We sell test gear to electricians and motor repair shops, and have nothing that tests insulation above 1 kV.
We need a portable, rechargeable insulation resistance tester that puts up to 5 kV on a cable, motor or transformer and shows the resistance.

1. Volume is 5,000 a year. Aim for a factory cost of 120 euros, battery included.
2. It fits a bag pocket of 215 x 180 x 80 mm, knob and feet included, and weighs at most 1.1 kg.
3. Test voltages are 50, 250, 500, 1,000, 2,500 and 5,000 V, each 0 to 20% high when unloaded. The short-circuit current at 5 kV is 1 to 3 mA.
4. It also reads voltages up to 750 V AC.
5. When a test ends or the power fails, a 1 microfarad object at 5 kV falls below 50 V within 5 s. A light warns while the output is dangerous.
6. One dial selects off, voltmeter and the six test voltages by feel. Positions are at least 20 degrees apart, and the dial turns at 0.05 to 0.25 N m. Its end stops bear 2 N m.
7. Our leads have 4 mm shrouded plugs (IEC 61010-031) with bodies up to 13 mm wide. There are four sockets: earth, common, volts and line. Each takes a 40 N push. Creepage from line to its neighbour is at least 25 mm.
8. At least 95 x 55 mm of lit display is visible. It survives a 100 N thumb push in the middle.
9. One charge lasts 6 hours of testing. Our 24 V adapter, with a 5.5 x 2.1 mm barrel plug, recharges it within 12 hours.
10. A workshop can change the battery with a screwdriver, without exposing the circuits.
11. Keys work with a gloved finger at 1.5 to 4 N.
12. Use is in dusty workshops at 0 to 40 C. It need not be watertight. The case body is of UL 94 V-0 material.

# The design

**1. What 5 kV and a working day ask for**

At 5 kV and 1 mA the output is 5 W, so I order the transformer for 12 W. I estimate an average draw of 6 W, so 6 hours need 36 Wh. Three lithium-ion cells at 11.1 V and 4.8 Ah hold 53 Wh, which leaves a third for cold and ageing. The mechanical cases are 40 N on a socket, 100 N on the display and 2 N m on the dial.

**2. A discharge that needs no power**

A resistor left across the output would be simplest. To bring 1 microfarad from 5 kV to 50 V in 5 s it may have at most 5 / (1 x ln 100) = 1.09 megohms. It would then draw 4.6 mA, more than the whole output may give. So a normally closed 10 kV reed relay connects 680 kilohms only when the drive stops: 0.68 x ln 100 = 3.1 s. A power failure closes it too.

**3. Three steps to the voltage**

One winding for the full output needs insulation for over 5 kV. A three-stage diode ladder leaves about 1.8 kV to each stage, so a small transformer wound for 3 kV is enough. Slots in the board under the ladder's capacitors lengthen the creepage.

**4. Two boards, with the battery beside the generator**

The control and high-voltage circuits take about 33,500 mm2 of board. On one board that is 86% of the largest plan allowed, before walls, sockets and screws. I use two levels: controls under the face, generator on the floor.

The battery could lie under the generator. Its bay ends 32.4 mm above the table. Leads and board (2.6), transformer (23), control board (1.6), the height to the face (18) and the knob's bar (4.5) then make 82 mm, over the limit. So the battery lies at the front and the generator at the back, below the sockets.

**5. A half-turn selector on the board's own copper**

The dial switches four low-voltage circuits. A bought four-pole switch adds cost, while tracks on the control board come with it. Four equal two-finger wipers on a rotor bridge pairs of tracks.

Eight positions at 22.5 degrees make 157.5 degrees of travel. Because that is under half a turn, opposite wipers share radii, and four are enough: 9.0, 11.3, 15.0 and 17.9 mm. A 270-degree dial would need eight. At the closest of these spacings, 2.4 mm, the innermost would lie under 2 mm from the axis, inside the 5 mm pivot hole.

**6. Clicks and stops kept apart**

Two sprung 4 mm balls in an acetal disc run over 16 teeth moulded in the front shell. The flanks slope at 32.5 degrees in the valley. Without friction the torque is 2 x 2.5 N x tan 32.5 x 18.6 mm = 0.06 N m. With friction I estimate 0.08 to 0.19.

Forced turning bypasses the disc. A lug under the knob meets a rib in its well at 16 mm radius: 2 N m / 0.016 m = 125 N. They overlap by 3 x 2.4 mm, so the bearing pressure is 17 MPa, which ABS carries.

**7. Sockets with long surfaces between them**

The pitch is 16 mm, which leaves 3 mm between 13 mm plug bodies. For the voltmeter the generator stays off, and a protected divider reads volts against common. Each nylon sleeve holds a brass contact 11 mm below its mouth. At 6.5 mm a test finger would stop about 1.9 mm from the line contact, and only the current limit would protect the user. I allow 1 mm of air per kilovolt, so the 6 kV that the brief permits unloaded needs 6 mm. The deeper contact keeps the finger about 6.2 mm away, but leaves the plug at most 9 mm of grip instead of 13.5. Behind the face, a separate collar shrouds each contact's nuts. The surface path from one tag to the next goes 24 mm up a collar, 2.4 mm across and 24 mm down. In the high-voltage board a long slot parts line from volts, and ribs of the rear shell stand in the slots.

**8. A display clamped from above, a window clear of it**

A bare LCD glass costs less than a finished module. A steel frame with eight folded tabs pulls it onto two elastomer strips, squeezed by 0.8 mm, which connect it to the board. Four LEDs light a grooved acrylic guide from one end.

The polycarbonate pane is 2.5 mm thick over 109.8 x 61.8 mm. A 10 mm thumb patch at 100 N gives about 3 x 100 / (2 pi x 2.5^2) x 3.7 = 28 MPa. The pane sags about 1.9 mm, and the glass is 3.9 mm below it.

**9. Keys without gaps**

Three moulded keys would add three pieces and three gaps for dust. I emboss them in one unbroken film, over tact switches with long plungers. TEST is 12 mm across, for a glove.

**10. A case that closes over dust and opens for the battery**

Both shells are of V-0 ABS with 2.5 mm walls. A tongue 1 mm thick and 2.5 mm high laps the rim. The battery has its own bay under a cover with two screws. Only a 7.4 x 11 mm hole for its lead leads inside.

**Making, at 5,000 a year**

- Shells, cover, knob, disc, rotor and sleeves: injection moulded, with draft and cored bosses. One sleeve tool serves both colours.
- Window: moulded in a polished tool, gated into its hidden flange.
- Light guide: laser-cut and engraved, so it needs no tool.
- Control overlay: embossed hot, then engraved and trimmed on a router. The other films, gasket and foam are cut with steel-rule dies.
- Wipers: progressive die. Display frame and shield: blanked and folded.
- Contacts: turned from brass bar and plated. Detent springs: coiled.
- Bought: LCD, strips, battery pack, transformer, relay, switches, jack, lamp with spacer, lead connector, balls, E-ring, screws, nuts, tags and feet.

**Assembly**

1. Populate the boards. Solder the socket wires, with their tags, to the high-voltage board and lacquer it.
2. Stack reflector, guide, diffuser, strips and glass on the control board. Fit the frame with its gasket and fold the tabs.
3. Stake the window into the front shell, and the wipers to the rotor.
4. Fit sleeves, contacts and first nuts.
5. Insert the knob. Add disc, E-ring, springs, balls and rotor, then screw the control board down.
6. Screw the high-voltage board into the rear shell. With the shells open back to back, clamp the tags under the second nuts and plug in the ribbon and the battery's inner lead.
7. Close the case with four screws. Add battery, cover and feet.
8. Apply the overlays last. The 42 mm hole passes the 41.4 mm knob.

**Check against the brief**

1. Cost: not costed; the parts list must be priced against the 120 euros before release. The board-track selector, film keys, bare LCD and shared sleeve tool serve it.
2. Size: met, 194 x 160 x 72 mm over ribs, knob and feet. Mass: met, 0.92 kg.
3. Voltages: to be tested, estimated 8 to 13% high unloaded. Short-circuit current: to be tested, estimated 1.6 mA and at most 2.4.
4. Voltmeter: to be tested.
5. Discharge: 3.1 s by calculation, to be tested with the warning light. What feeds the light for those seconds after a power failure must still be worked out.
6. Positions: met, 22.5 degrees. Torque: to be tested. Stops: met, 17 MPa where ABS yields at about 40.
7. Plug bodies and pitch: met. Grip on the plugs: to be tested, at most 9 mm. Gap from a test finger to the line contact: about 6.2 mm by calculation, to be tested at 6 kV. Push: met, 40 N on the contact's 10 mm2 shoulder is 4 MPa, a tenth of nylon's yield at most. Creepage: over 50 mm between tags, but missed on the high-voltage board. The 0.8 mm gaps beside the rib count as bridged, which leaves at most 2 x 9.2 + 1.4 = 20 mm from wire hole to wire hole round its end. The slot must be widened until each gap exceeds 1 mm.
8. Visible area: met, 109.8 x 61.8 mm. Push: to be tested. The staked heads stand only 0.2 mm above the display frame, so some load may reach the glass edge. Near the end of the pane one 2 mm post could carry most of 100 N, about 32 MPa, which is close to what ABS bears. Each post's share must be calculated before release, and the posts thickened or their heads flattened to suit.
9. Running time: 53 / 6 = 8.9 h, to be tested. Charging: 4.8 Ah / 0.5 A = 9.6 h plus the final taper, to be tested.
10. Battery change: met.
11. Key force: to be tested, estimated 3 N.
12. Dust and temperature: to be tested. V-0: met for shells and cover; the window and films carry no such class.

Trade-offs I accept, and points still open:
- The inlet's 10.5 mm well needs a plug grip of 10 mm or less. Open: the buyer has yet to tell us the adapter's grip size, and a thicker one needs a wider well.
- Key stroke is only 0.25 mm.
- The knob's bush is short, at 3.3 mm, and the control board has no locating pins.

- At 1 mA the 50 V range may sag to about 47 V.
- With a nearly flat battery and a load near 0.6 megohms, the 1.5 A fuse may carry slightly more than its rating without opening. Open: the drive's current limit or the fuse must change.
- Ratings of the bought high-voltage parts need their makers' confirmation, and the firmware is still to be written.

design.py (build123d, millimetres) builds the pieces and their assembly, and ends with product, the parts list, where each made piece names the folder of its shop programs. Its other words: bodies: what moves as one, the first standing still; joins: how the copies of a body hold; joints: a tree, each at 0 in the pose drawn; holds_by: the pair that keeps a setting, or hand, or load; stops: copies that meet at the end of a range; followers: pushed along until they touch; springs: their two ends; cables: drawn only; order: each copy with the way it comes from, and how far; show: about six seconds of the product at work; yearly: how many are made in a year; spec: the ratings, loads, sizes and flows of such a product. Part 1 of 2:

FILE: design.py
"""Insulation resistance tester, 50 V to 5 kV."""
from math import atan, cos, radians, sin, sqrt, tan

from build123d import *


# A size in plan is a diameter, or (width, length, corner radius). Names in _Z are heights over the floor.
# Case
WIDTH, LENGTH, CORNER, DRAFT = 157, 190, 5, 3
BOTTOM_Z, SEAM_Z, FACE_Z, SEAM_GAP = 3, 37, 67, 0.3
WALL, INNER_WALL, THIN, CORE_DRAFT, PLAY = 2.5, 2, 1.6, 0.5, 0.2
LAP, LIP, TONGUE = 2.5, 1.15, 1  # lapped rim
GATE_ROOM = 0.8  # the gap beside a gate, whose vestige stands up to 0.5 proud
RIBS, RIB_PITCH, RIBS_Y = 7, 16.2, -3
RIB_WIDTH, RIB_RISE, RIB_X, RIB_EDGE = 10.6, 1.6, 65.4, 2
RIB_FLANK = 0.6  # ribs are cored to this share of the wall from their flanks, which keeps the wall even
DECK, DECK_AT, DECK_RISE, DECK_EDGE = (141, 29.6, 4.5), (0, 83.8), 2.5, 1.8
DECK_Z = FACE_Z + DECK_RISE
REAR_DECK_RISE = -6  # the deck's bulge ends short of the bottom

# Overlays and labels: size, place, height of the seat
FILM, KEY_FILM, LABEL_FILM = 0.5, 0.254, 0.1  # the keys' film is 10 mil
EMBOSS, EMBOSS_TAPER = 0.35, 30  # the keys stand so high in their film
FACE_SEAT_Z, PANEL_SEAT_Z, DECK_SEAT_Z, DECK_Y = FACE_Z - FILM, FACE_Z - EMBOSS, DECK_Z - 0.7, DECK_AT[1]
SOCKET_PANEL, SOCKET_PANEL_AT = (96.4, 19.6, 1), (-16.8, DECK_Y)
INLET_PANEL, INLET_PANEL_AT = (30, 19.6, 1), (50, DECK_Y)
NAME_STRIP, NAME_STRIP_AT = (130, 12.2, 0.8), (0, 64)
LABEL, LABEL_AT = (70, 8, 0.5), (-20, 64)
STICKER, STICKER_X, STICKER_Z = 9, -3, 31
PANEL_LEFT, PANEL_R, PANEL_CORNER = -65, 29, 0.5

# Selector
KNOB_AT, KNOB_D, KNOB_RIM, KNOB_DISH, KNOB_WALL = (36, -57), 41.4, 1.8, 2.2, 2
BAR_WIDTH, BAR_TIP, BAR_REACH, BAR_SHOULDER, BAR_RISE = 7.2, 4, 20.2, 4, 4.5
BAR_CORE, BAR_CORE_X = (12.6, 3.4, 1), 10.7
ARROW_X, ARROW_LENGTH, ARROW_WIDTH, ENGRAVE = 13, 5, 2.6, 0.3
POSITIONS, STEP, OFF_ANGLE = 8, 22.5, 247.5
TRAVEL = (POSITIONS - 1) * STEP
DIAL = Pos(KNOB_AT) * Rot(Z=OFF_ANGLE)
TICK_R, TICK_LENGTH, TICK_WIDTH, TICK_DEPTH = 22.3, 6.8, 1, 0.1  # their ends are round
TICK_ANGLES = [OFF_ANGLE - k * STEP for k in range(POSITIONS)]
KNOB_HOLE = 42  # in the control overlay, which laps over the well's edge
WELL_D, WELL_Z, KNOB_SKIRT = KNOB_D + 2 * GATE_ROOM, FACE_Z - 6, 5.7  # the well clears the gate on the knob's skirt
BUSH_BORE, BUSH_D, BUSH_Z, WELL_UNDER_Z = 8, 11, WELL_Z + 1, WELL_Z - INNER_WALL
SHAFT_D, SHAFT_FLAT, SHAFT_CORE, SHAFT_GRIP = BUSH_BORE - PLAY, 2.7, 3, 0.1  # pressed into the detent disc
STOP_R, STOP_WIDTH, STOP_RISE, LUG_DEPTH, LUG_ANGLE, LUG_ARC = 16, 3, 2.9, 3.5, 90, 25
TOOTH_TIP_R, TOOTH_ROUND, VALLEY_R = 19, 0.5, 21  # pointed, greased teeth
FLANK = atan((VALLEY_R - TOOTH_TIP_R * cos(radians(STEP / 2))) / (TOOTH_TIP_R * sin(radians(STEP / 2))))
DISC_R, DISC_T, DISC_PLATE = 18.8, 3, 1.4
DISC_FLAT = TOOTH_TIP_R - GATE_ROOM  # the gate stands on a flat of the rim, and passes the teeth
BALL_D, SPRING_D, SPRING_WIRE, SPRING_LENGTH, SPRING_FREE = 4, 3.8, 0.4, 9.5, 12.5
BALL_X, BALL_LIFT = VALLEY_R - BALL_D / 2 / cos(FLANK), 1.6
SPRING_X = BALL_X - sqrt((BALL_D / 2) ** 2 - (SPRING_D / 2 - SPRING_WIRE) ** 2) - SPRING_LENGTH
BUSH_END_Z, END_PLAY = WELL_UNDER_Z - 0.3, 0.3  # the wipers hold the disc's hub up against the bush
DISC_Z = BUSH_END_Z - DISC_T
CLIP_BORE, CLIP_D, CLIP_T, CLIP_GROOVE = 6, 12, 0.7, 0.75  # E-ring DIN 6799
CLIP_Z = DISC_Z - END_PLAY - CLIP_T
SHAFT_END_Z = CLIP_Z - 1.2
DRIVE_PINS, DRIVE_PIN_D, DRIVE_HOLE = [(11, 7), (-11, -9)], 2.1, 2.5  # offset, so that the rotor fits one way only
ROTOR_D, ROTOR_GAP, PIVOT_HOLE, PIVOT_LENGTH = 42, 2.5, 5, 4.6
ROTOR_Z = SHAFT_END_Z - 2 * PLAY - THIN
BALL_Z = ROTOR_Z + THIN + (BALL_D + PLAY) / 2  # the rotor closes the balls' channels
DETENTS = [DIAL * Pos(Z=BALL_Z) * Rot(Z=angle) for angle in (0, 180)]
WIPERS = [(15, 0), (15, 180), (7.5, 0), (7.5, 180)]  # power, position, interlock, level: offset from the axis, angle
WIPER_T, WIPER_WIDTH, FINGER_WIDTH, WIPER_BEND_R = 0.2, 4.6, 1.4, 0.5
WIPER_HEEL, WIPER_ROOT, WIPER_TOE, WIPER_SLOPE, TOE_BEND = -8.6, -2, 1, 15, 50
WIPER_FREE = 5  # degrees that the fingers are bent further than they sit
FINGER = (ROTOR_GAP - WIPER_T - (2 * WIPER_BEND_R + WIPER_T) * (1 - cos(radians(WIPER_SLOPE)))) / sin(radians(WIPER_SLOPE))
CONTACT_X = WIPER_ROOT + FINGER * cos(radians(WIPER_SLOPE)) + (2 * WIPER_BEND_R + WIPER_T) * sin(radians(WIPER_SLOPE))
STUDS, STUD_D, STUD_HOLE, STUD_HEAD, STUD_HEAD_T = [(-7.1, 0), (-4.1, 0)], 1.4, 1.6, 2.4, 0.7

# Boards and screws
BOARD_T, BOARD_Z, HV_BOARD_Z = 1.6, ROTOR_Z - ROTOR_GAP, 14.5  # their upper faces
UNDER_BOARD_Z = BOARD_Z - BOARD_T
CONTROL_BOARD, CONTROL_CUT = (-61.5, -88, 61.5, 93), (-61.5, 64, 20, 93)  # corner to corner; the cut clears the sockets
HV_BOARD, HV_CUT, BOARD_CORNER = (-61, -12, 72, 91), (61, 77.5, 72, 91), 2  # the cut clears a screw tower
CONTROL_SCREWS, INLET_SCREWS = [(-55, 59), (-32, -43), (55, -32), (-55, -83), (55, -83)], [(29, 89), (56, 89)]
HV_SCREWS = [(x, y) for x in (-56, 56) for y in (-7, 85)]
CASE_SCREWS = [(x, y) for x in (-67.5, 67.5) for y in (-84, 84)]
SCREW_D, SCREW_HEAD, PILOT, SCREW_HOLE, BOSS_D, TOWER_BORE = 2.9, 5.5, 2.4, 3.2, 6.4, 7.4
SHORT_SCREW, LONG_SCREW = 9.5, 13
LEG_D, LEG_LENGTH, LEG_HOLE, WIRE_HOLE = 0.6, BOARD_T + 1, 0.9, 1.6  # soldered leads
FEET, FOOT_D = [(x, y) for x in (-58, 58) for y in (-74, 74)], 12

# Keys, embossed in the control overlay, and lamp
KEY, TEST_KEY = (9.4, 7.6, 1), 12
TEST_AT, KEY_SPREAD = (-31.7, -73), 13.5
KEYS_AT = [(TEST_AT[0] + side * KEY_SPREAD, KNOB_AT[1]) for side in (-1, 1)]
KEYS = {"light": (KEY, KEYS_AT[0]), "hold": (KEY, KEYS_AT[1]), "test": (TEST_KEY, TEST_AT)}
KEY_MARGIN, KEY_RECESS = 3, 0.5  # the film is free of the shell so far round each key
LAMP_AT, LAMP_HOLE, LAMP_WINDOW = (KEYS_AT[0][0], TEST_AT[1]), 3.2, 6  # a clear patch of film seals the hole
SWITCH, SWITCH_BODY, SWITCH_HEIGHT, PLUNGER_D, STROKE = (6, 6, 0.3), 3.5, 18, 3.5, 0.25
PLUNGER_HOLE, SPACER_HEIGHT, LAMP_LEGS = 4.2, 12, [(-1.27, 0), (1.27, 0)]

# Display
DISPLAY_AT, RECESS, RECESS_Z, RECESS_DRAFT, COVE = (0, 14.5), (123.4, 75.6, 6.5), FACE_Z - 4, 15, 3.5
WINDOW = (113, 65, 2)
LEDGE_Z, WINDOW_FLANGE = RECESS_Z - INNER_WALL, 5
POST_D, POST_HEAD, POST_HEAD_T = 2, 4, 0.8  # posts of the shell, heat-staked over the window's flange
POST_HOLE = 2.6  # ISO 273 coarse: the pane locates the window in its opening, and the posts only hold it
POST_X, POST_Y = [(across + WINDOW_FLANGE) / 2 for across in WINDOW[:2]]
POSTS = [(side * x, side * y) for side in (-1, 1) for x, y in [(POST_X, 0), *[(x, POST_Y) for x in (-40, 0, 40)]]]
GLASS, REAR_GLASS, PANE_T, GLASS_Z = (119, 75, 0.3), (119, 69, 0.3), 1.4, BOARD_Z + 4.8
STRIP, STRIP_Y, STRIP_HEIGHT = (119.6, 2.6, 0.2), 36, 7  # squeezed 0.8 under the front pane's contact ledges
GUIDE, GUIDE_T, GUIDE_FILM = (119, 68.6, 0.5), 4, 0.2
BACKLIGHTS, LED_NOTCH = [(-58.2, y) for y in (-24, -8, 8, 24)], (3.8, 6, 0.5)
GROOVE, GROOVE_X, GROOVE_PITCH, GROOVE_CLOSING = (0.15, 65), -54, 4.4, 0.08  # they scatter the light, closer as it fades
GROOVES = [(GROOVE_X + k * (GROOVE_PITCH - (k - 1) * GROOVE_CLOSING / 2), 0) for k in range(38)]
GASKET_T, GASKET_FITTED = 1, 0.9  # gasket, strips and battery pads are drawn unsqueezed
FRAME, FRAME_T, FRAME_GAP = (121, 76.6), 0.5, 0.5
FRAME_Z = GLASS_Z + 2 * PANE_T + GASKET_FITTED + FRAME_T
FRAME_DEPTH = FRAME_Z - BOARD_Z - FRAME_GAP
TAB_PITCH, TAB_WIDTH, TAB_LAP, TAB_SLOT = 36, 5, 2.3, (5.5, 1.4, 0.6)  # close enough that the strips don't bow the board
TAB_DROP, TAB_BEND_R = FRAME_GAP + BOARD_T + FRAME_T / 2, 1.5 * FRAME_T
TAB_LENGTH = TAB_DROP + TAB_LAP - (2 - radians(90)) * TAB_BEND_R
TABS = [((k - 1.5) * TAB_PITCH, side * (FRAME[1] - FRAME_T) / 2) for k in range(4) for side in (-1, 1)]
TAB_SLOTS = [(x, y + DISPLAY_AT[1]) for x, y in TABS]

# Sockets for 4 mm shrouded banana plugs (IEC 61010-031), and the inlet for a 5.5 x 2.1 barrel plug
SOCKET_PITCH, SOCKET_X = 16, -41
SOCKETS = [(SOCKET_X + k * SOCKET_PITCH, DECK_Y) for k in range(4)]
SLEEVE_D, SHROUD_D, TUBE_D, TUBE_SUNK, CONTACT_SUNK, PLUG_D = 10.4, 8.8, 6.4, 4, 11, 4  # sunk out of a finger's reach
SLEEVE_LENGTH, SLEEVE_FLOOR, SEAT_D, SEAT_LENGTH, PLUG_DEPTH = 24.5, 1.2, 4.7, 3, 9  # the contact is knurled in its seat
SLEEVE_PARTING = SLEEVE_LENGTH - 1  # its gate lies under the overlay
SLEEVE_RELIEF, SLEEVE_RELIEF_DEPTH = (2.5, SLEEVE_D + 2 * GATE_ROOM, 0.5), 1.2  # across each well, for that gate
SPIGOT, SPIGOT_LENGTH = (7.6, 6.4, 1.5), 2  # keys the sleeve in its well while the nuts are tightened
CONTACT_D, CONTACT_THREAD, CONTACT_STUD, STUD_CHAMFER, MOUTH_CHAMFER, CONTACT_HOLE = 4.8, 3, 9.5, 0.4, 0.2, 3.2
NUT_FLATS, NUT_T = 5.5, 2.4  # ISO 4032 M3; one nut holds the socket, a second locks it and clamps the tag
CONTACT_LENGTH = SLEEVE_LENGTH - SLEEVE_FLOOR - CONTACT_SUNK
SLEEVE_Z = DECK_Z - SLEEVE_LENGTH
NUT_Z = SLEEVE_Z - INNER_WALL
TAG_Z, TAG_T, TAG_WIDTH, TAG_REACH = NUT_Z - NUT_T, 0.5, 4, 9
COLLAR_BORE, COLLAR_Z = 10.2, NUT_Z - 7.5  # a collar shrouds the nuts, and its slot keys the tag
SOCKET_PADS = [(x, y - TAG_REACH) for x, y in SOCKETS]
BARRIER, BARRIER_Y, BARRIER_Z = (1.5, 32, 0.4), 84, HV_BOARD_Z + 6  # ribs from the back wall, through slots in the board
BARRIERS = [(x + SOCKET_PITCH / 2, BARRIER_Y) for x, _ in SOCKETS[:-1]]
SLOT_WIDTH, SLOT_ENDS = 3, (66, 66, 32)  # creepage slots in the board
INLET_AT, INLET_WELL, INLET_HOLE, INLET_Z = (42.5, 83), 10.5, 7.4, DECK_Z - 5.5
JACK, JACK_NOSE, JACK_BORE, JACK_DEPTH, JACK_LEGS = (9, 10, 0.5), 7, 5.7, 9.5, [(-2.5, 2), (2.5, 2)]
JACK_HEIGHT = INLET_Z - BOARD_Z  # its mouth is level with the floor of the well

# Battery, generator and wiring
PACK, PACK_T, BAY_AT, BAY_DEPTH = (74, 65, 0.5), 22, (0, -49), 24.9
COVER, COVER_SCREWS, COUNTERSINK = (100, 72, 4), [(-45, 0), (45, 0)], 6.3  # for ISO 7050 heads
COVER_RELIEF = (6, COVER[1] + 2 * GATE_ROOM, 0.5)  # across the cover's seat: it clears the cover's gate either way round
BAY_PLAY, FOAM, FOAM_T, FOAM_X = 1.1, (6, 40, 1), 4, 30  # two strips, near the screws
COVER_RIB, COVER_RIB_HEIGHT, COVER_RIB_Y = (72, 1.5, 0.5), 6.5, 31  # beside the pack's round edges
FLOOR_Z = BOTTOM_Z + WALL
BAY_Z = FLOOR_Z + BAY_DEPTH
LEAD_X = -2  # the pack's lead and its connector lie in a channel over the pack, and come out with it
CHANNEL, CHANNEL_AT, CHANNEL_Z = (9.4, 54, 1), (LEAD_X, -47), BAY_Z + 8
CONNECTOR, CONNECTOR_T = (8.2, 24.5, 0.5), 7.3
LEAD_HOLE, LEAD_HOLE_AT = (7.4, 11, 1), (LEAD_X, -26.5)  # passes the plug for the board
TRANSFORMER_AT, TRANSFORMER_LEGS = (38, 12), [(5, -7.5), (-5, -7.5), (-10, 7.5), (10, 7.5)]
LADDER_X, LADDER_Y, RUNG, STAGES, RUNG_SLOT = 37, 33, 7, 3, (16, 1.2, 0.5)  # a creepage slot under each capacitor
RUNG_SLOTS = [(LADDER_X + (-1) ** k * RUNG, LADDER_Y + (k - 0.5) * RUNG) for k in range(2 * STAGES)]
RELAY, RELAY_HEIGHT, RELAY_AT, RELAY_LEGS = (13, 60, 1), 19, (65, 44), [(0, y) for y in (26.7, 2.5, -2.5, -26.7)]
SHIELD, SHIELD_T, SHIELD_DEPTH, SHIELD_VENT, SHIELD_AT = (40, 32), 0.3, 6, 3, (-36, 17)
RIBBON_WAYS, PLUG_PITCH, PLUG_HEIGHT = 11, 2.5, 9.8
RIBBON_FROM, RIBBON_TO, PACK_PLUG_AT = (-32, -31), (-32, -6), (LEAD_X, -6)
UPPER_PLUG_Z, LOWER_PLUG_Z = UNDER_BOARD_Z - PLUG_HEIGHT, HV_BOARD_Z + PLUG_HEIGHT


def grown(size, by):
    """A size in plan, larger all round."""
    return (size[0] + 2 * by, size[1] + 2 * by, max(size[2] + by, 0.3)) if isinstance(size, tuple) else size + 2 * by


def pad(size, z0, z1, *places, taper=0, mode=Mode.ADD):
    """Sketches a size at each place and extrudes it from z0 to z1, narrowing by the taper."""
    with BuildSketch(Plane.XY.offset(z0)) as plan:
        with Locations(*places or [(0, 0)]):
            RectangleRounded(*size) if isinstance(size, tuple) else Circle(size / 2)
    return extrude(plan.sketch, amount=z1 - z0, taper=taper, mode=mode)


def pocket(size, z0, z1, *places, taper=0):
    pad(size, z0, z1, *places, taper=taper, mode=Mode.SUBTRACT)


def hull(height, deck_rise, inset=0):
    """Half the case as a solid that stands on the seam: body, deck and ribs. With an inset, the room inside."""
    top, flank = height + RIB_RISE - inset, RIB_FLANK * inset
    reach = WIDTH / 2 + RIB_RISE - inset - RIB_X - flank
    with BuildPart() as rib:
        with Locations((RIB_X + flank, 0)):
            Box(reach, RIB_WIDTH - 2 * flank, top, align=(Align.MIN, Align.CENTER, Align.MIN))
        draft(rib.faces().sort_by(Axis.X)[-1], Plane.XY, DRAFT)
        fillet(rib.edges().group_by(Axis.Z)[-1].sort_by(Axis.X)[-1], CORNER + RIB_RISE - inset)
        fillet(rib.edges().filter_by_position(Axis.Z, 1, top + 1), RIB_EDGE)
    with BuildPart() as deck:
        plan = grown(DECK, -inset)
        with BuildSketch(), Locations(DECK_AT):
            Rectangle(*plan[:2])
        extrude(amount=height + deck_rise - inset, taper=DRAFT)
        fillet(deck.edges().group_by(Axis.Z)[1], plan[2])
        fillet(deck.edges().group_by(Axis.Z)[-1], DECK_EDGE - inset / 4)
    with BuildPart() as body:
        with BuildSketch():
            Rectangle(WIDTH - 2 * inset, LENGTH - 2 * inset)
        extrude(amount=height - inset, taper=DRAFT)
        fillet(body.edges().filter_by_position(Axis.Z, 1, top), CORNER - inset)
        add(deck.part)
        with Locations((0, RIBS_Y)), GridLocations(0, RIB_PITCH, 1, RIBS), PolarLocations(0, 2):
            add(rib.part)
    return body.part


def rim(inset):
    """The outline of the seam, further in."""
    with BuildSketch() as plan:
        RectangleRounded(*grown((WIDTH, LENGTH, CORNER), -inset))
        with Locations(DECK_AT):
            RectangleRounded(*grown(DECK, -inset))
        with Locations((0, RIBS_Y)), GridLocations(0, RIB_PITCH, 1, RIBS):
            RectangleRounded(WIDTH + 2 * (RIB_RISE - inset), RIB_WIDTH - 2 * RIB_FLANK * inset, RIB_EDGE)
    return plan.sketch


def studs(d, head, head_t, z, grip, places, staked):
    """Studs down from z through what they grip: with their heads or, as moulded, long enough to form them."""
    pad(d, z, z - grip - (0 if staked else head_t * (head / d) ** 2), *places)
    if staked:
        pad(head, z - grip, z - grip - head_t, *places)


def detent_star():
    """The room inside the ring of detent teeth."""
    with BuildPart() as star:
        with BuildSketch(Plane((*KNOB_AT, SHAFT_END_Z))):
            Polygon(*[Vector(TOOTH_TIP_R if k % 2 else VALLEY_R, 0).rotate(Axis.Z, OFF_ANGLE + k * STEP / 2)
                      for k in range(round(720 / STEP))], align=None)
            fillet(vertices(), TOOTH_ROUND)
        extrude(amount=WELL_UNDER_Z - SHAFT_END_Z)
        draft(star.faces().filter_by(Plane.XY, reverse=True), Plane.XY.offset(BALL_Z), CORE_DRAFT)
    return star.part

def make_front_shell(staked=True):
    rim_z, ceiling_z, deck_under_z = SEAM_Z + SEAM_GAP, FACE_Z - WALL, DECK_Z - WALL
    with BuildPart() as shell:
        add(Pos(Z=rim_z) * hull(FACE_Z - rim_z, DECK_RISE))
        add(Pos(Z=rim_z) * hull(FACE_Z - rim_z, DECK_RISE, WALL), mode=Mode.SUBTRACT)
        extrude(Pos(Z=SEAM_Z) * rim(LIP), amount=LAP, mode=Mode.SUBTRACT)  # rebate for the rear shell's tongue

        # seats of the overlays
        pocket(grown(SOCKET_PANEL, PLAY), DECK_SEAT_Z, DECK_Z, SOCKET_PANEL_AT)
        pocket(grown(INLET_PANEL, PLAY), DECK_SEAT_Z, DECK_Z, INLET_PANEL_AT)
        pocket(grown(NAME_STRIP, PLAY), FACE_SEAT_Z, FACE_Z, NAME_STRIP_AT)
        extrude(Pos(Z=PANEL_SEAT_Z) * control_panel(PLAY), amount=FILM, mode=Mode.SUBTRACT)

        # coved display recess
        pad(grown(RECESS, INNER_WALL), ceiling_z, LEDGE_Z, DISPLAY_AT, taper=2 * RECESS_DRAFT)
        pocket(RECESS, FACE_Z, RECESS_Z, DISPLAY_AT, taper=RECESS_DRAFT)
        fillet(shell.edges(Select.LAST).group_by(Axis.Z)[0], COVE)
        pocket(grown(WINDOW, PLAY), LEDGE_Z, RECESS_Z, DISPLAY_AT)
        studs(POST_D, POST_HEAD, POST_HEAD_T, LEDGE_Z, INNER_WALL, [Vector(at) + DISPLAY_AT for at in POSTS], staked)

        # knob well with its bush and stop rib, and the detent teeth under it
        pad(grown(WELL_D, INNER_WALL), ceiling_z, WELL_UNDER_Z, KNOB_AT, taper=CORE_DRAFT)
        pad(grown(2 * VALLEY_R, INNER_WALL), WELL_UNDER_Z, SHAFT_END_Z, KNOB_AT, taper=CORE_DRAFT)
        pocket(WELL_D, FACE_Z, WELL_Z, KNOB_AT, taper=CORE_DRAFT)
        add(detent_star(), mode=Mode.SUBTRACT)
        pad(BUSH_D, BUSH_END_Z, BUSH_Z, KNOB_AT)
        pocket(BUSH_BORE, BUSH_END_Z, BUSH_Z, KNOB_AT)
        with BuildSketch(Location((*KNOB_AT, WELL_Z), OFF_ANGLE + LUG_ANGLE + LUG_ARC) * Plane.XZ.location):
            with Locations((STOP_R, STOP_RISE / 2)):
                Rectangle(STOP_WIDTH, STOP_RISE)
        revolve(axis=Axis((*KNOB_AT, 0), (0, 0, 1)), revolution_arc=360 - TRAVEL - LUG_ARC)

        # recesses under the keys, and holes that lead in the plungers and the lamp
        for size, at in KEYS.values():
            pocket(grown(size, KEY_MARGIN), PANEL_SEAT_Z - KEY_RECESS, FACE_Z, at)
            pocket(PLUNGER_HOLE, PANEL_SEAT_Z - KEY_RECESS, ceiling_z, at, taper=-RECESS_DRAFT)
        pocket(LAMP_WINDOW + PLAY, PANEL_SEAT_Z - KEY_FILM, FACE_Z, LAMP_AT)
        pocket(LAMP_HOLE, PANEL_SEAT_Z - KEY_FILM, ceiling_z, LAMP_AT, taper=-RECESS_DRAFT)

        # wells for the sockets and the inlet
        pad(grown(SLEEVE_D, THIN), deck_under_z, COLLAR_Z, *SOCKETS, taper=CORE_DRAFT)
        pocket(COLLAR_BORE, COLLAR_Z, NUT_Z, *SOCKETS, taper=CORE_DRAFT)
        pocket((TAG_WIDTH + 2 * PLAY, 1.5 * TAG_REACH, 1), COLLAR_Z, NUT_Z, *SOCKET_PADS, taper=CORE_DRAFT)
        pocket(SLEEVE_D + PLAY, DECK_Z, SLEEVE_Z + SPIGOT_LENGTH - PLAY, *SOCKETS, taper=CORE_DRAFT)
        pocket(SLEEVE_RELIEF, DECK_SEAT_Z - SLEEVE_RELIEF_DEPTH, DECK_SEAT_Z, *SOCKETS)
        pocket(grown(SPIGOT, PLAY / 2), SLEEVE_Z, SLEEVE_Z + SPIGOT_LENGTH, *SOCKETS)
        pocket(CONTACT_HOLE, NUT_Z, SLEEVE_Z, *SOCKETS)
        pad(grown(INLET_WELL, THIN), deck_under_z, INLET_Z - THIN, INLET_AT, taper=DRAFT)
        pocket(INLET_WELL, DECK_SEAT_Z, INLET_Z, INLET_AT, taper=DRAFT)
        pocket(INLET_HOLE, INLET_Z - THIN, INLET_Z, INLET_AT)

        # screw bosses
        for x, y in CONTROL_SCREWS + INLET_SCREWS + CASE_SCREWS:
            pad(BOSS_D, deck_under_z if y > DECK_Y - DECK[1] / 2 else ceiling_z, BOARD_Z, (x, y), taper=1)
            pocket(PILOT, BOARD_Z, ceiling_z + 1, (x, y), taper=CORE_DRAFT)
    return shell.part


def make_rear_shell():
    below_seam = Pos(Z=SEAM_Z) * Rot(Y=180)
    cover_screws, pilot_z = [Pos(BAY_AT) * Pos(at) for at in COVER_SCREWS], BOTTOM_Z + LONG_SCREW + 1
    with BuildPart() as room:
        add(below_seam * hull(SEAM_Z - BOTTOM_Z, REAR_DECK_RISE, WALL))
        pocket(BARRIER, FLOOR_Z, BARRIER_Z, *BARRIERS, taper=CORE_DRAFT)
    with BuildPart() as shell:
        add(below_seam * hull(SEAM_Z - BOTTOM_Z, REAR_DECK_RISE))
        add(room.part, mode=Mode.SUBTRACT)
        with BuildSketch(Plane.XY.offset(SEAM_Z)):  # tongue
            add(rim(LIP + PLAY))
            add(rim(LIP + PLAY + TONGUE), mode=Mode.SUBTRACT)
        extrude(amount=LAP)

        # battery bay, open to the underside
        pad(grown(COVER, WALL), FLOOR_Z, FLOOR_Z + WALL, BAY_AT, taper=DRAFT)
        pad(grown(PACK, BAY_PLAY + INNER_WALL), FLOOR_Z, BAY_Z + INNER_WALL, BAY_AT, taper=1)
        pad(grown(CHANNEL, INNER_WALL), BAY_Z, CHANNEL_Z + INNER_WALL, CHANNEL_AT, taper=1)
        pocket(grown(COVER, PLAY), BOTTOM_Z, FLOOR_Z, BAY_AT)
        pocket(COVER_RELIEF, BOTTOM_Z, FLOOR_Z, BAY_AT)
        pocket(grown(PACK, BAY_PLAY), FLOOR_Z, BAY_Z, BAY_AT, taper=1)
        pocket(CHANNEL, BAY_Z, CHANNEL_Z, CHANNEL_AT, taper=1)
        pocket(LEAD_HOLE, CHANNEL_Z, CHANNEL_Z + INNER_WALL, LEAD_HOLE_AT)
        pad(BOSS_D, FLOOR_Z, pilot_z + INNER_WALL, *cover_screws, taper=1)
        pocket(PILOT, FLOOR_Z, pilot_z, *cover_screws, taper=CORE_DRAFT)

        # board posts and screw towers
        pad(BOSS_D, FLOOR_Z, HV_BOARD_Z - BOARD_T, *HV_SCREWS, taper=1)
        pocket(PILOT, HV_BOARD_Z - BOARD_T, BOTTOM_Z + THIN, *HV_SCREWS, taper=CORE_DRAFT)
        pad(grown(TOWER_BORE, THIN), FLOOR_Z, BOARD_Z, *CASE_SCREWS, taper=CORE_DRAFT)
        pocket(TOWER_BORE, BOTTOM_Z, BOARD_Z - WALL, *CASE_SCREWS, taper=CORE_DRAFT)
        pocket(SCREW_HOLE, BOARD_Z - WALL, BOARD_Z, *CASE_SCREWS)
    return shell.part


def make_battery_cover():
    with BuildPart() as cover:
        pad(COVER, -WALL, 0)
        with Locations(*COVER_SCREWS):
            CounterSinkHole(SCREW_HOLE / 2, COUNTERSINK / 2, counter_sink_angle=90)
        pad(COVER_RIB, -WALL, -WALL - COVER_RIB_HEIGHT, (0, -COVER_RIB_Y), (0, COVER_RIB_Y), taper=1)
    return cover.part


def make_window():
    with BuildPart() as window:
        pad(grown(WINDOW, WINDOW_FLANGE), -INNER_WALL, 0)
        pad(WINDOW, 0, RECESS_Z - LEDGE_Z)
        fillet(window.edges().group_by(Axis.Z)[-1], 0.6)
        pocket(grown(WINDOW, -THIN), -INNER_WALL, RECESS_Z - LEDGE_Z - WALL)
        pocket(POST_HOLE, -INNER_WALL, 0, *POSTS)
    return window.part


def shaft_section(play=0):
    """The knob's shaft where its flat drives the detent disc."""
    with BuildSketch() as plan:
        Circle((SHAFT_D - PLAY) / 2 + play)
        split(bisect_by=Plane.YZ.offset(SHAFT_FLAT + play), keep=Keep.BOTTOM)
    return plan.sketch


def make_knob():
    """The pointer lies along +x; z = 0 is the face of the case."""
    r, skirt, half = KNOB_D / 2, -KNOB_SKIRT, BAR_WIDTH / 2
    bore, shoulder = r - KNOB_WALL, BUSH_Z + PLAY - FACE_Z
    with BuildPart() as bar:
        with BuildSketch(Plane.XY.offset(-KNOB_DISH - 0.5)):
            with BuildLine():
                tail = CenterArc((half - BAR_REACH, 0), half, 90, 180)
                side = Line(tail @ 1, (BAR_SHOULDER, -half))
                nose = TangentArc(side @ 1, (BAR_REACH, -BAR_TIP / 2), tangent=(1, 0))
                Line(nose @ 1, (BAR_REACH, BAR_TIP / 2))
                mirror([side, nose], about=Plane.XZ)
            make_face()
            fillet(vertices().group_by(Axis.X)[-1], 1.2)
        extrude(amount=KNOB_DISH + 0.5 + BAR_RISE, taper=DRAFT)
        fillet(bar.edges().group_by(Axis.Z)[-1], 0.6)
        with BuildSketch(Plane((ARROW_X, 0, BAR_RISE))):
            Polygon((0, ARROW_WIDTH / 2), (0, -ARROW_WIDTH / 2), (ARROW_LENGTH, 0), align=None)
        extrude(amount=-ENGRAVE, mode=Mode.SUBTRACT)
    with BuildPart() as knob:
        with BuildSketch(Plane.XZ):  # dished disc
            with BuildLine():
                dish = TangentArc((0, -KNOB_DISH), (r - KNOB_RIM, 0.3), tangent=(1, 0))
                Polyline(dish @ 1, (r - 0.1, 0), (r, skirt), (0, skirt), dish @ 0)
            make_face()
        revolve()
        add(bar.part)
        with BuildSketch(Plane.XZ):  # hollow underside
            Polygon((BUSH_D / 2 - 0.5, skirt), (bore, skirt), (bore - 0.1, -KNOB_WALL), (BUSH_D / 2, -KNOB_DISH - KNOB_WALL), align=None)
        revolve(mode=Mode.SUBTRACT)
        pocket(BUSH_D, skirt, shoulder)
        pocket(BAR_CORE, skirt, BAR_RISE - KNOB_WALL, (-BAR_CORE_X, 0), (BAR_CORE_X, 0), taper=DRAFT)
        with BuildSketch(Plane.XZ.rotated((0, 0, LUG_ANGLE))):  # stop lug
            with Locations((STOP_R, -KNOB_WALL)):
                Rectangle(STOP_WIDTH, LUG_DEPTH, align=(Align.CENTER, Align.MAX))
        revolve(revolution_arc=LUG_ARC)
        pad(SHAFT_D, shoulder, BUSH_END_Z - FACE_Z, taper=CORE_DRAFT)
        extrude(Pos(Z=DISC_Z - FACE_Z) * shaft_section(), amount=DISC_T)
        extrude(Pos(Z=DISC_Z - FACE_Z) * shaft_section(), amount=SHAFT_END_Z - DISC_Z, taper=DRAFT)
        with BuildSketch(Plane.XY.offset(CLIP_Z - FACE_Z)):
            Circle(SHAFT_D)
            Circle(CLIP_BORE / 2, mode=Mode.SUBTRACT)
        extrude(amount=CLIP_GROOVE, mode=Mode.SUBTRACT)
        pocket(SHAFT_CORE, SHAFT_END_Z - FACE_Z, BAR_RISE - KNOB_WALL, taper=CORE_DRAFT)
    return knob.part


def make_detent_disc():
    """A plate with two channels under it, each for a spring and its ball."""
    rotor_z, under = ROTOR_Z - DISC_Z, DISC_T - DISC_PLATE
    with BuildPart() as disc:
        pad(2 * DISC_R, under, DISC_T)
        split(bisect_by=Plane.ZX.offset(DISC_FLAT), keep=Keep.BOTTOM)
        with BuildSketch(Plane.XY.offset(under)):
            for x, width, mode in ((SPRING_X - DISC_PLATE, BALL_D + 2 * THIN, Mode.ADD), (SPRING_X, BALL_D, Mode.SUBTRACT)):
                with PolarLocations(x, 2):
                    Rectangle(DISC_R, width + PLAY, align=(Align.MIN, Align.CENTER), mode=mode)
            Circle(DISC_R, mode=Mode.INTERSECT)
        extrude(amount=rotor_z + THIN + PLAY - under, taper=CORE_DRAFT)
        pad(BUSH_D, 0, DISC_T)
        extrude(shaft_section(-SHAFT_GRIP / 2), amount=DISC_T, mode=Mode.SUBTRACT)
        pad(DRIVE_HOLE + 1, under, rotor_z + THIN, *DRIVE_PINS, taper=CORE_DRAFT)
        pad(DRIVE_PIN_D, 0, rotor_z, *DRIVE_PINS)
        chamfer(disc.edges().group_by(Axis.Z)[0], 0.3)
    return disc.part


def make_detent_spring():
    with BuildPart() as spring:
        pad(SPRING_D, 0, SPRING_LENGTH)
        pocket(SPRING_D - 2 * SPRING_WIRE, 0, SPRING_LENGTH)
    return spring.part


def wiper_places():
    return [Rot(Z=angle) * Pos(Y=offset) for offset, angle in WIPERS]


def make_rotor(staked=True):
    with BuildPart() as rotor:
        pad(ROTOR_D, THIN, 0.6 - ROTOR_GAP, taper=1)  # its rim limits the tilt
        pocket(grown(ROTOR_D, -1.2), -ROTOR_GAP, 0)
        pad(PIVOT_HOLE + 1.5, 0, 2 * PLAY - ROTOR_GAP, taper=DRAFT)
        pad(PIVOT_HOLE - PLAY, 0, -PIVOT_LENGTH)
        chamfer(rotor.edges().sort_by(Axis.Z)[0], 0.5)
        pocket(PIVOT_HOLE / 2, -PIVOT_LENGTH, 0, taper=CORE_DRAFT)
        pocket(DRIVE_HOLE, 0, THIN, *DRIVE_PINS)
        studs(STUD_D, STUD_HEAD, STUD_HEAD_T, 0, WIPER_T, [place * Pos(at) for place in wiper_places() for at in STUDS], staked)
    return rotor.part


def make_wiper():
    r = WIPER_BEND_R + WIPER_T / 2
    with BuildPart() as wiper:
        with BuildLine(Plane.XZ) as path:
            base = Line((WIPER_HEEL, -WIPER_T / 2), (WIPER_ROOT, -WIPER_T / 2))
            knee = CenterArc(base @ 1 - (0, r), r, 90, -WIPER_SLOPE)
            finger = Line(knee @ 1, knee @ 1 + knee % 1 * FINGER)
            toe = CenterArc((CONTACT_X, r + WIPER_T / 2 - ROTOR_GAP), r, -90 - WIPER_SLOPE, TOE_BEND)
            Line(toe @ 1, toe @ 1 + toe % 1 * WIPER_TOE)
        with BuildSketch(Plane.YZ.offset(WIPER_HEEL)):
            Rectangle(WIPER_WIDTH, WIPER_T, align=(Align.CENTER, Align.MAX))
        sweep(path=path.wire())
        with BuildSketch(Plane((WIPER_ROOT + FINGER, 0, 0))):  # the slot between the fingers
            SlotOverall(2 * FINGER + 1, WIPER_WIDTH - 2 * FINGER_WIDTH)
        extrude(amount=-ROTOR_GAP - 1, mode=Mode.SUBTRACT)
        pocket(STUD_HOLE, -WIPER_T, 0, *STUDS)
    return wiper.part


def make_sleeve():
    groove_z = SPIGOT_LENGTH + SLEEVE_FLOOR
    with BuildPart() as sleeve:
        pad(SLEEVE_D, SLEEVE_PARTING, SLEEVE_LENGTH)
        pad(SLEEVE_D, SLEEVE_PARTING, SPIGOT_LENGTH, taper=CORE_DRAFT)
        pad(SPIGOT, SPIGOT_LENGTH, 0)
        draft(sleeve.faces().filter_by_position(Axis.Z, 0, SPIGOT_LENGTH, inclusive=(False, False)), Plane.XY.offset(SPIGOT_LENGTH), -1)
        pocket(SHROUD_D, SLEEVE_LENGTH, groove_z, taper=CORE_DRAFT)
        pad(TUBE_D, groove_z, SLEEVE_LENGTH - TUBE_SUNK, taper=CORE_DRAFT)
        pocket(SEAT_D, SLEEVE_FLOOR, SLEEVE_FLOOR + SEAT_LENGTH)
        pocket(CONTACT_D, SLEEVE_FLOOR + SEAT_LENGTH, SLEEVE_LENGTH, taper=-CORE_DRAFT)
        pocket(CONTACT_HOLE, SLEEVE_FLOOR, 0, taper=1)
    return sleeve.part


def make_contact():
    with BuildPart() as contact:
        pad(CONTACT_D, 0, CONTACT_LENGTH)
        pad(CONTACT_THREAD, -CONTACT_STUD, 0)
        chamfer(contact.edges().sort_by(Axis.Z)[0], STUD_CHAMFER)
        pocket(PLUG_D, CONTACT_LENGTH - PLUG_DEPTH, CONTACT_LENGTH)
        chamfer(contact.edges(Select.LAST).sort_by(Axis.Z)[-1], MOUTH_CHAMFER)
    return contact.part


def control_panel(play=0):
    with BuildSketch() as plan:
        with Locations(KNOB_AT):
            Circle(PANEL_R + play)
            Rectangle(KNOB_AT[0] - PANEL_LEFT + play, 2 * (PANEL_R + play), align=(Align.MAX, Align.CENTER))
        fillet(plan.vertices().group_by(Axis.X)[0], PANEL_CORNER + play)
    return plan.sketch


def make_control_overlay():
    with BuildPart() as overlay:
        extrude(control_panel(), amount=KEY_FILM)
        pocket(KNOB_HOLE, 0, KEY_FILM, KNOB_AT)
        pocket(LAMP_HOLE, 0, KEY_FILM, LAMP_AT)
        for size, at in KEYS.values():
            pad(size, KEY_FILM, KEY_FILM + EMBOSS, at, taper=EMBOSS_TAPER)
            pocket(size, 0, EMBOSS, at, taper=EMBOSS_TAPER)
        with BuildSketch(Plane.XY.offset(KEY_FILM)), Locations(*[Location(KNOB_AT, angle) * Pos(X=TICK_R) for angle in TICK_ANGLES]):
            SlotOverall(TICK_LENGTH, TICK_WIDTH, rotation=90)
        extrude(amount=-TICK_DEPTH, mode=Mode.SUBTRACT)
    return overlay.part


def make_socket_overlay():
    with BuildPart() as overlay:
        pad(SOCKET_PANEL, 0, FILM)
        pocket(SLEEVE_D + PLAY, 0, FILM, *[Vector(at) - SOCKET_PANEL_AT for at in SOCKETS])
    return overlay.part


def make_inlet_overlay():
    with BuildPart() as overlay:
        pad(INLET_PANEL, 0, FILM)
        pocket(INLET_WELL, 0, FILM, Vector(INLET_AT) - INLET_PANEL_AT)
    return overlay.part

def plate(size, thickness):
    with BuildPart() as piece:
        pad(size, 0, thickness)
    return piece.part


def make_name_strip():
    return plate(NAME_STRIP, FILM)


def make_label():
    return plate(LABEL, LABEL_FILM)


def make_sticker():
    return plate(STICKER, LABEL_FILM)


def make_lamp_window():
    return plate(LAMP_WINDOW, KEY_FILM)


def make_battery_pad():
    return plate(FOAM, FOAM_T)


def make_guide_film(thickness=GUIDE_FILM):
    with BuildPart() as film:
        pad(GUIDE, 0, thickness)
        pocket(LED_NOTCH, 0, thickness, *BACKLIGHTS)
    return film.part


def make_light_guide():
    """It is fitted with its grooves toward the reflector."""
    with BuildPart() as guide:
        add(make_guide_film(GUIDE_T))
        with BuildSketch(Plane.XY.offset(GUIDE_T)), Locations(*GROOVES):
            Rectangle(*GROOVE)
        extrude(amount=-ENGRAVE, mode=Mode.SUBTRACT)
    return guide.part


def make_gasket():
    with BuildPart() as gasket:
        pad(GLASS, 0, GASKET_T)
        pocket(WINDOW, 0, GASKET_T)
    return gasket.part


def tray(size, depth, t):
    """Sheet with four edges folded down from z = 0 at an inner radius of t; the corners are open."""
    with BuildPart() as sheet:
        for plane, across, along in ((Plane.XZ, *size), (Plane.YZ, *size[::-1])):
            with BuildSketch(plane):
                RectangleRounded(across, 2 * depth, 2 * t)
                RectangleRounded(across - 2 * t, 2 * (depth - t), t, mode=Mode.SUBTRACT)
                split(bisect_by=Plane.ZX)
            extrude(amount=along / 2 - 3 * t, both=True)
    return Pos(Z=-depth) * sheet.part


def make_display_frame(folded=True):
    with BuildPart() as tab:  # goes through its slot, and is folded inward under the board
        with BuildLine(Plane.YZ) as path:
            if folded:
                FilletPolyline((0, 0), (0, -TAB_DROP), (-TAB_LAP, -TAB_DROP), radius=TAB_BEND_R)
            else:
                Line((0, 0), (0, -TAB_LENGTH))
        with BuildSketch():
            Rectangle(TAB_WIDTH, FRAME_T)
        sweep(path=path.wire())
    with BuildPart() as frame:
        add(tray(FRAME, FRAME_DEPTH, FRAME_T))
        pocket(WINDOW, -FRAME_T, 0)
        with Locations(*[Location((x, y, -FRAME_DEPTH), 0 if y > 0 else 180) for x, y in TABS]):
            add(tab.part)
    return frame.part


def make_shield():
    with BuildPart() as shield:
        add(tray(SHIELD, SHIELD_DEPTH, SHIELD_T))
        pocket(SHIELD_VENT, -SHIELD_T, 0)
    return shield.part


def board_outline(whole, cut):
    """A rectangle less one corner, both given from corner to corner."""
    with BuildSketch() as plan:
        for (x0, y0, x1, y1), mode in ((whole, Mode.ADD), (cut, Mode.SUBTRACT)):
            with Locations((x0, y0)):
                Rectangle(x1 - x0, y1 - y0, align=Align.MIN, mode=mode)
        fillet(vertices(), BOARD_CORNER)
    return plan.sketch


def make_control_board():
    with BuildPart() as board:
        extrude(board_outline(CONTROL_BOARD, CONTROL_CUT), amount=BOARD_T)
        pocket(SCREW_HOLE, 0, BOARD_T, *CONTROL_SCREWS, *INLET_SCREWS)
        pocket(PIVOT_HOLE, 0, BOARD_T, KNOB_AT)
        pocket(TAB_SLOT, 0, BOARD_T, *TAB_SLOTS)
        pocket(LEG_HOLE, 0, BOARD_T, *[Vector(at) + LAMP_AT for at in LAMP_LEGS])
        pocket(WIRE_HOLE, 0, BOARD_T, *[Vector(at) + INLET_AT for at in JACK_LEGS])
    return board.part


def make_hv_board():
    with BuildPart() as board:
        extrude(board_outline(HV_BOARD, HV_CUT), amount=BOARD_T)
        pocket(SCREW_HOLE, 0, BOARD_T, *HV_SCREWS)
        pocket(WIRE_HOLE, 0, BOARD_T, *SOCKET_PADS)
        pocket(LEG_HOLE, 0, BOARD_T, *[Vector(at) + TRANSFORMER_AT for at in TRANSFORMER_LEGS], *[Vector(at) + RELAY_AT for at in RELAY_LEGS])
        pocket(RUNG_SLOT, 0, BOARD_T, *RUNG_SLOTS)
        for at, end in zip(BARRIERS, SLOT_ENDS):
            pocket((SLOT_WIDTH, 2 * (BARRIER_Y - end), 1), 0, BOARD_T, at)
    return board.part


# Bought parts
def make_screw(length, countersunk=False):
    with BuildPart() as screw:
        pad(SCREW_D, -length, 0)
        chamfer(screw.edges().sort_by(Axis.Z)[0], 2.3, 1.15, reference=screw.faces().filter_by(GeomType.CYLINDER)[0])
        if countersunk:
            land_z = (SCREW_HEAD - COUNTERSINK) / 2
            pad(SCREW_HEAD, 0, land_z)
            pad(SCREW_HEAD, land_z, (SCREW_D - COUNTERSINK) / 2, taper=45)
        else:
            pad(SCREW_HEAD, 0, 2.4)
            fillet(screw.edges().sort_by(Axis.Z)[-1], 1)
        with Locations(screw.faces().sort_by(Axis.Z)[-1].center()), PolarLocations(0, 2, angular_range=180):
            Box(2.6, 0.6, 2.2, mode=Mode.SUBTRACT)
    return screw.part


def make_nut():
    with BuildPart() as nut:
        with BuildSketch():
            RegularPolygon(NUT_FLATS / 2, 6, major_radius=False)
            Circle(CONTACT_THREAD / 2, mode=Mode.SUBTRACT)
        extrude(amount=NUT_T)
    return nut.part


def make_tag():
    with BuildPart() as tag:
        pad(7, 0, TAG_T)
        pad((TAG_WIDTH, TAG_REACH, 1.5), 0, TAG_T, (0, -TAG_REACH / 2 - 2))
        pocket(CONTACT_HOLE, 0, TAG_T)
        pocket(1.5, 0, TAG_T, (0, -TAG_REACH))
    return tag.part


def make_ball():
    with BuildPart() as ball:
        Sphere(BALL_D / 2)
    return ball.part


def make_lcd():
    with BuildPart() as lcd:
        pad(REAR_GLASS, 0, PANE_T)
        pad(GLASS, PANE_T, 2 * PANE_T)
    return lcd.part


def make_e_ring():
    with BuildPart() as ring:
        with BuildSketch():
            Circle(CLIP_D / 2)
            Circle(CLIP_BORE / 2, mode=Mode.SUBTRACT)
            Rectangle(CLIP_D, 5.2, align=(Align.MIN, Align.CENTER), mode=Mode.SUBTRACT)
        extrude(amount=CLIP_T)
    return ring.part


def make_switch():
    with BuildPart() as switch:
        pad(SWITCH, 0, SWITCH_BODY)
        pad((9, 0.7, 0.1), 0, 0.3, (0, -2.25), (0, 2.25))
        pocket(PLUNGER_D + PLAY, SWITCH_BODY - 2 - STROKE, SWITCH_BODY)
    return switch.part


def make_lamp():
    with BuildPart() as lamp:
        pad(3, 0, 5.2)
        fillet(lamp.edges().sort_by(Axis.Z)[-1], 1.4)
        pad(3.8, 0, 1)
        pad(LEG_D, -SPACER_HEIGHT - LEG_LENGTH, 0, *LAMP_LEGS)
    return lamp.part


def make_lamp_spacer():
    with BuildPart() as spacer:
        pad(4.5, 0, SPACER_HEIGHT)
        pocket(LEG_HOLE, 0, SPACER_HEIGHT, *LAMP_LEGS)
    return spacer.part


def make_jack():
    with BuildPart() as jack:
        pad(JACK, 0, JACK_HEIGHT - THIN - PLAY)
        pad(JACK_NOSE, 0, JACK_HEIGHT)
        pocket(JACK_BORE, JACK_HEIGHT - JACK_DEPTH, JACK_HEIGHT)
        pad(2 * LEG_D, -LEG_LENGTH, 0, *JACK_LEGS)
    return jack.part


def make_jack_pin():
    with BuildPart() as pin:
        pad(2, JACK_HEIGHT - JACK_DEPTH, JACK_HEIGHT - 1.5)
        fillet(pin.edges().sort_by(Axis.Z)[-1], 0.9)
    return pin.part


def make_transformer():
    with BuildPart() as transformer:
        pad((25, 20, 1), 0, 3)  # bobbin base, ferrite, winding
        pad((25, 7, 0.5), 3, 23)
        pad((18, 17, 4), 6.5, 19.5)
        pad(LEG_D, -LEG_LENGTH, 0, *TRANSFORMER_LEGS)
    return transformer.part


def make_relay():
    with BuildPart() as relay:
        pad(RELAY, 0, RELAY_HEIGHT)
        pad(LEG_D, -LEG_LENGTH, 0, *RELAY_LEGS)
    return relay.part


def make_pack():
    with BuildPart() as pack:
        with BuildSketch(Plane.YZ), Locations((0, PACK_T / 2)):
            SlotOverall(PACK[1], PACK_T)
        extrude(amount=PACK[0] / 2, both=True)
    return pack.part


def make_foot():
    with BuildPart() as foot:
        pad(FOOT_D, 0, -BOTTOM_Z, taper=17)
    return foot.part


if __name__ == "__main__":
    display, flip, switches = Pos(DISPLAY_AT), Rot(X=180), [at for _, at in KEYS.values()]
    sticker_y = (SEAM_Z - STICKER_Z) * tan(radians(DRAFT)) - LENGTH / 2
    sleeve, contact, tag, nut, wiper = make_sleeve(), make_contact(), make_tag(), make_nut(), make_wiper()
    ball, spring, battery_pad = make_ball(), make_detent_spring(), make_battery_pad()
    switch, plunger = make_switch(), plate(PLUNGER_D, SWITCH_HEIGHT - SWITCH_BODY + 2)
    film, strip, foot = make_guide_film(), plate(STRIP, STRIP_HEIGHT), make_foot()
    board_screw, case_screw, cover_screw = make_screw(SHORT_SCREW), make_screw(LONG_SCREW), make_screw(LONG_SCREW, countersunk=True)
    assembly = Compound(children=[
        Location() * make_rear_shell(),  # Rear shell-1
        Location() * make_front_shell(),  # Front shell-1
        Pos(*BAY_AT, BOTTOM_Z) * flip * make_battery_cover(),  # Battery cover-1
        *[Pos(*BAY_AT, FLOOR_Z) * Pos(X=side * FOAM_X) * battery_pad for side in (-1, 1)],  # Battery pad
        Pos(*BAY_AT, BAY_Z - PACK_T) * make_pack(),  # Battery pack-1
        Pos(*CHANNEL_AT, BAY_Z) * plate(CONNECTOR, CONNECTOR_T),  # Lead plug-1
        Pos(Z=PANEL_SEAT_Z) * make_control_overlay(),  # Control overlay-1
        Pos(*LAMP_AT, PANEL_SEAT_Z - KEY_FILM) * make_lamp_window(),  # Lamp window-1
        Pos(*SOCKET_PANEL_AT, DECK_SEAT_Z) * make_socket_overlay(),  # Socket overlay-1
        Pos(*INLET_PANEL_AT, DECK_SEAT_Z) * make_inlet_overlay(),  # Inlet overlay-1
        Pos(*NAME_STRIP_AT, FACE_SEAT_Z) * make_name_strip(),  # Name strip-1
        Pos(*LABEL_AT, FACE_Z) * make_label(),  # Model label-1
        Pos(STICKER_X, sticker_y, STICKER_Z) * Rot(X=90 + DRAFT) * make_sticker(),  # Seam sticker-1
        DIAL * Pos(Z=FACE_Z) * make_knob(),  # Knob-1
        DIAL * Pos(Z=DISC_Z) * make_detent_disc(),  # Detent disc-1
        *[place * Pos(X=SPRING_X) * Rot(Y=90) * spring for place in DETENTS],  # Detent spring
        *[place * Pos(X=BALL_X) * ball for place in DETENTS],  # Detent ball
        DIAL * Pos(Z=CLIP_Z) * Rot(Z=90) * make_e_ring(),  # E-ring-1
        DIAL * Pos(Z=ROTOR_Z) * make_rotor(),  # Rotor-1
        *[DIAL * Pos(Z=ROTOR_Z) * place * wiper for place in wiper_places()],  # Wiper
        *[Pos(*at, BOARD_Z) * switch for at in switches],  # Tact switch
        *[Pos(*at, BOARD_Z + SWITCH_BODY - 2) * plunger for at in switches],  # Switch plunger
        Pos(*LAMP_AT, BOARD_Z + SPACER_HEIGHT) * make_lamp(),  # Lamp-1
        Pos(*LAMP_AT, BOARD_Z) * make_lamp_spacer(),  # Spacer-1
        display * Pos(Z=LEDGE_Z) * make_window(),  # Window-1
        display * Pos(Z=FRAME_Z) * make_display_frame(),  # Display frame-1
        display * Pos(Z=FRAME_Z - FRAME_T - GASKET_T) * make_gasket(),  # Display gasket-1
        display * Pos(Z=GLASS_Z) * make_lcd(),  # LCD-1
        *[display * Pos(0, side * STRIP_Y, BOARD_Z) * strip for side in (-1, 1)],  # Elastomer strip
        display * Pos(Z=BOARD_Z + GUIDE_FILM + GUIDE_T) * film,  # Diffuser-1
        display * Pos(Z=BOARD_Z + GUIDE_FILM + GUIDE_T) * flip * make_light_guide(),  # Light guide-1
        display * Pos(Z=BOARD_Z) * film,  # Reflector-1
        Pos(Z=UNDER_BOARD_Z) * make_control_board(),  # Control board-1
        Pos(Z=HV_BOARD_Z - BOARD_T) * make_hv_board(),  # HV board-1
        Pos(*TRANSFORMER_AT, HV_BOARD_Z) * make_transformer(),  # Transformer-1
        Pos(*SHIELD_AT, HV_BOARD_Z + SHIELD_DEPTH) * make_shield(),  # Shield-1
        Pos(*RELAY_AT, HV_BOARD_Z) * make_relay(),  # Discharge relay-1
        Pos(*INLET_AT, BOARD_Z) * make_jack(),  # Jack-1
        Pos(*INLET_AT, BOARD_Z) * make_jack_pin(),  # Jack pin-1
        *[Pos(*at, SLEEVE_Z) * sleeve for at in SOCKETS[:2]],  # Black sleeve
        *[Pos(*at, SLEEVE_Z) * sleeve for at in SOCKETS[2:]],  # Red sleeve
        *[Pos(*at, SLEEVE_Z + SLEEVE_FLOOR) * contact for at in SOCKETS],  # Socket contact
        *[Pos(*at, TAG_Z - TAG_T) * tag for at in SOCKETS],  # Solder tag
        *[Pos(*at, z) * flip * nut for z in (NUT_Z, TAG_Z - TAG_T) for at in SOCKETS],  # Nut
        *[Pos(*at, UNDER_BOARD_Z) * flip * board_screw for at in CONTROL_SCREWS + INLET_SCREWS],  # Board screw
        *[Pos(*at, HV_BOARD_Z) * board_screw for at in HV_SCREWS],  # Board screw
        *[Pos(*at, BOARD_Z - WALL) * flip * case_screw for at in CASE_SCREWS],  # Case screw
        *[Pos(*BAY_AT, BOTTOM_Z) * Pos(at) * flip * cover_screw for at in COVER_SCREWS],  # Cover screw
        *[Pos(*at, BOTTOM_Z) * foot for at in FEET],  # Foot
    ])


def copies(name, last, first=1):
    return [f"{name}-{k}" for k in range(first, last + 1)]


def made(folder, material, finish, **more):
    return {"folder": folder, "material": material, "finish": finish, **more}


def put(way, travel, *names):
    return {"put": names, "from": way, "travel": travel}


def wires(d, colours, x, *way):
    """Wires side by side about x, through (y, z, direction)."""
    return [{"d": d, "finish": f"{colour} plastic",
             "through": [["case", [x + (k - (len(colours) - 1) / 2) * PLUG_PITCH, y, z], direction] for y, z, direction in way]}
            for k, colour in enumerate(colours)]


UP, DOWN, BACK, FRONT = [0, 0, 1], [0, 0, -1], [0, 1, 0], [0, -1, 0]
CASE_GREY, PANEL_GREY = "#46434c plastic", "#565b62 plastic"
TACT = "tact switch 6 x 6 x 18, 1.6 N, 12 V 50 mA"
BARREL = "upright barrel jack 5.5 x 2.1 for boards, 15 high, 24 V 2 A"
PACK_WIRES, LEAD_Z = ["black", "white", "red"], BAY_Z + CONNECTOR_T / 2
SLEEVES, WIPER_COPIES = copies("Black sleeve", 2) + copies("Red sleeve", 2), copies("Wiper", len(WIPERS))
RIBBON_FOLDS = [(-26, 34, BACK), (-10, 44, BACK), (39, 44, BACK), (39, 39.5, FRONT), (-8, 39.5, FRONT), (-8, 35, BACK),
                (39, 35, BACK), (39, 30.5, FRONT), (-2, 30.5, FRONT)]  # long enough for the shells to lie open, back to back

product = {
    "name": "Insulation resistance tester",
    "yearly": 5000,
    "pieces": {
        "Front shell": made("front_shell", "ABS V0", CASE_GREY, set=True),
        "Rear shell": made("rear_shell", "ABS V0", CASE_GREY),
        "Battery cover": made("battery_cover", "ABS V0", CASE_GREY),
        "Battery pad": made("battery_pad", "foam", "black foam"),
        "Control overlay": made("control_overlay", "PC", PANEL_GREY, flexible=True),
        "Lamp window": made("lamp_window", "PC", "clear"),
        "Socket overlay": made("socket_overlay", "PC", PANEL_GREY),
        "Inlet overlay": made("inlet_overlay", "PC", PANEL_GREY),
        "Name strip": made("name_strip", "PC", PANEL_GREY),
        "Model label": made("label", "PET", "#85818d plastic"),
        "Seam sticker": made("sticker", "PET", "white plastic"),
        "Knob": made("knob", "ABS V0", CASE_GREY),
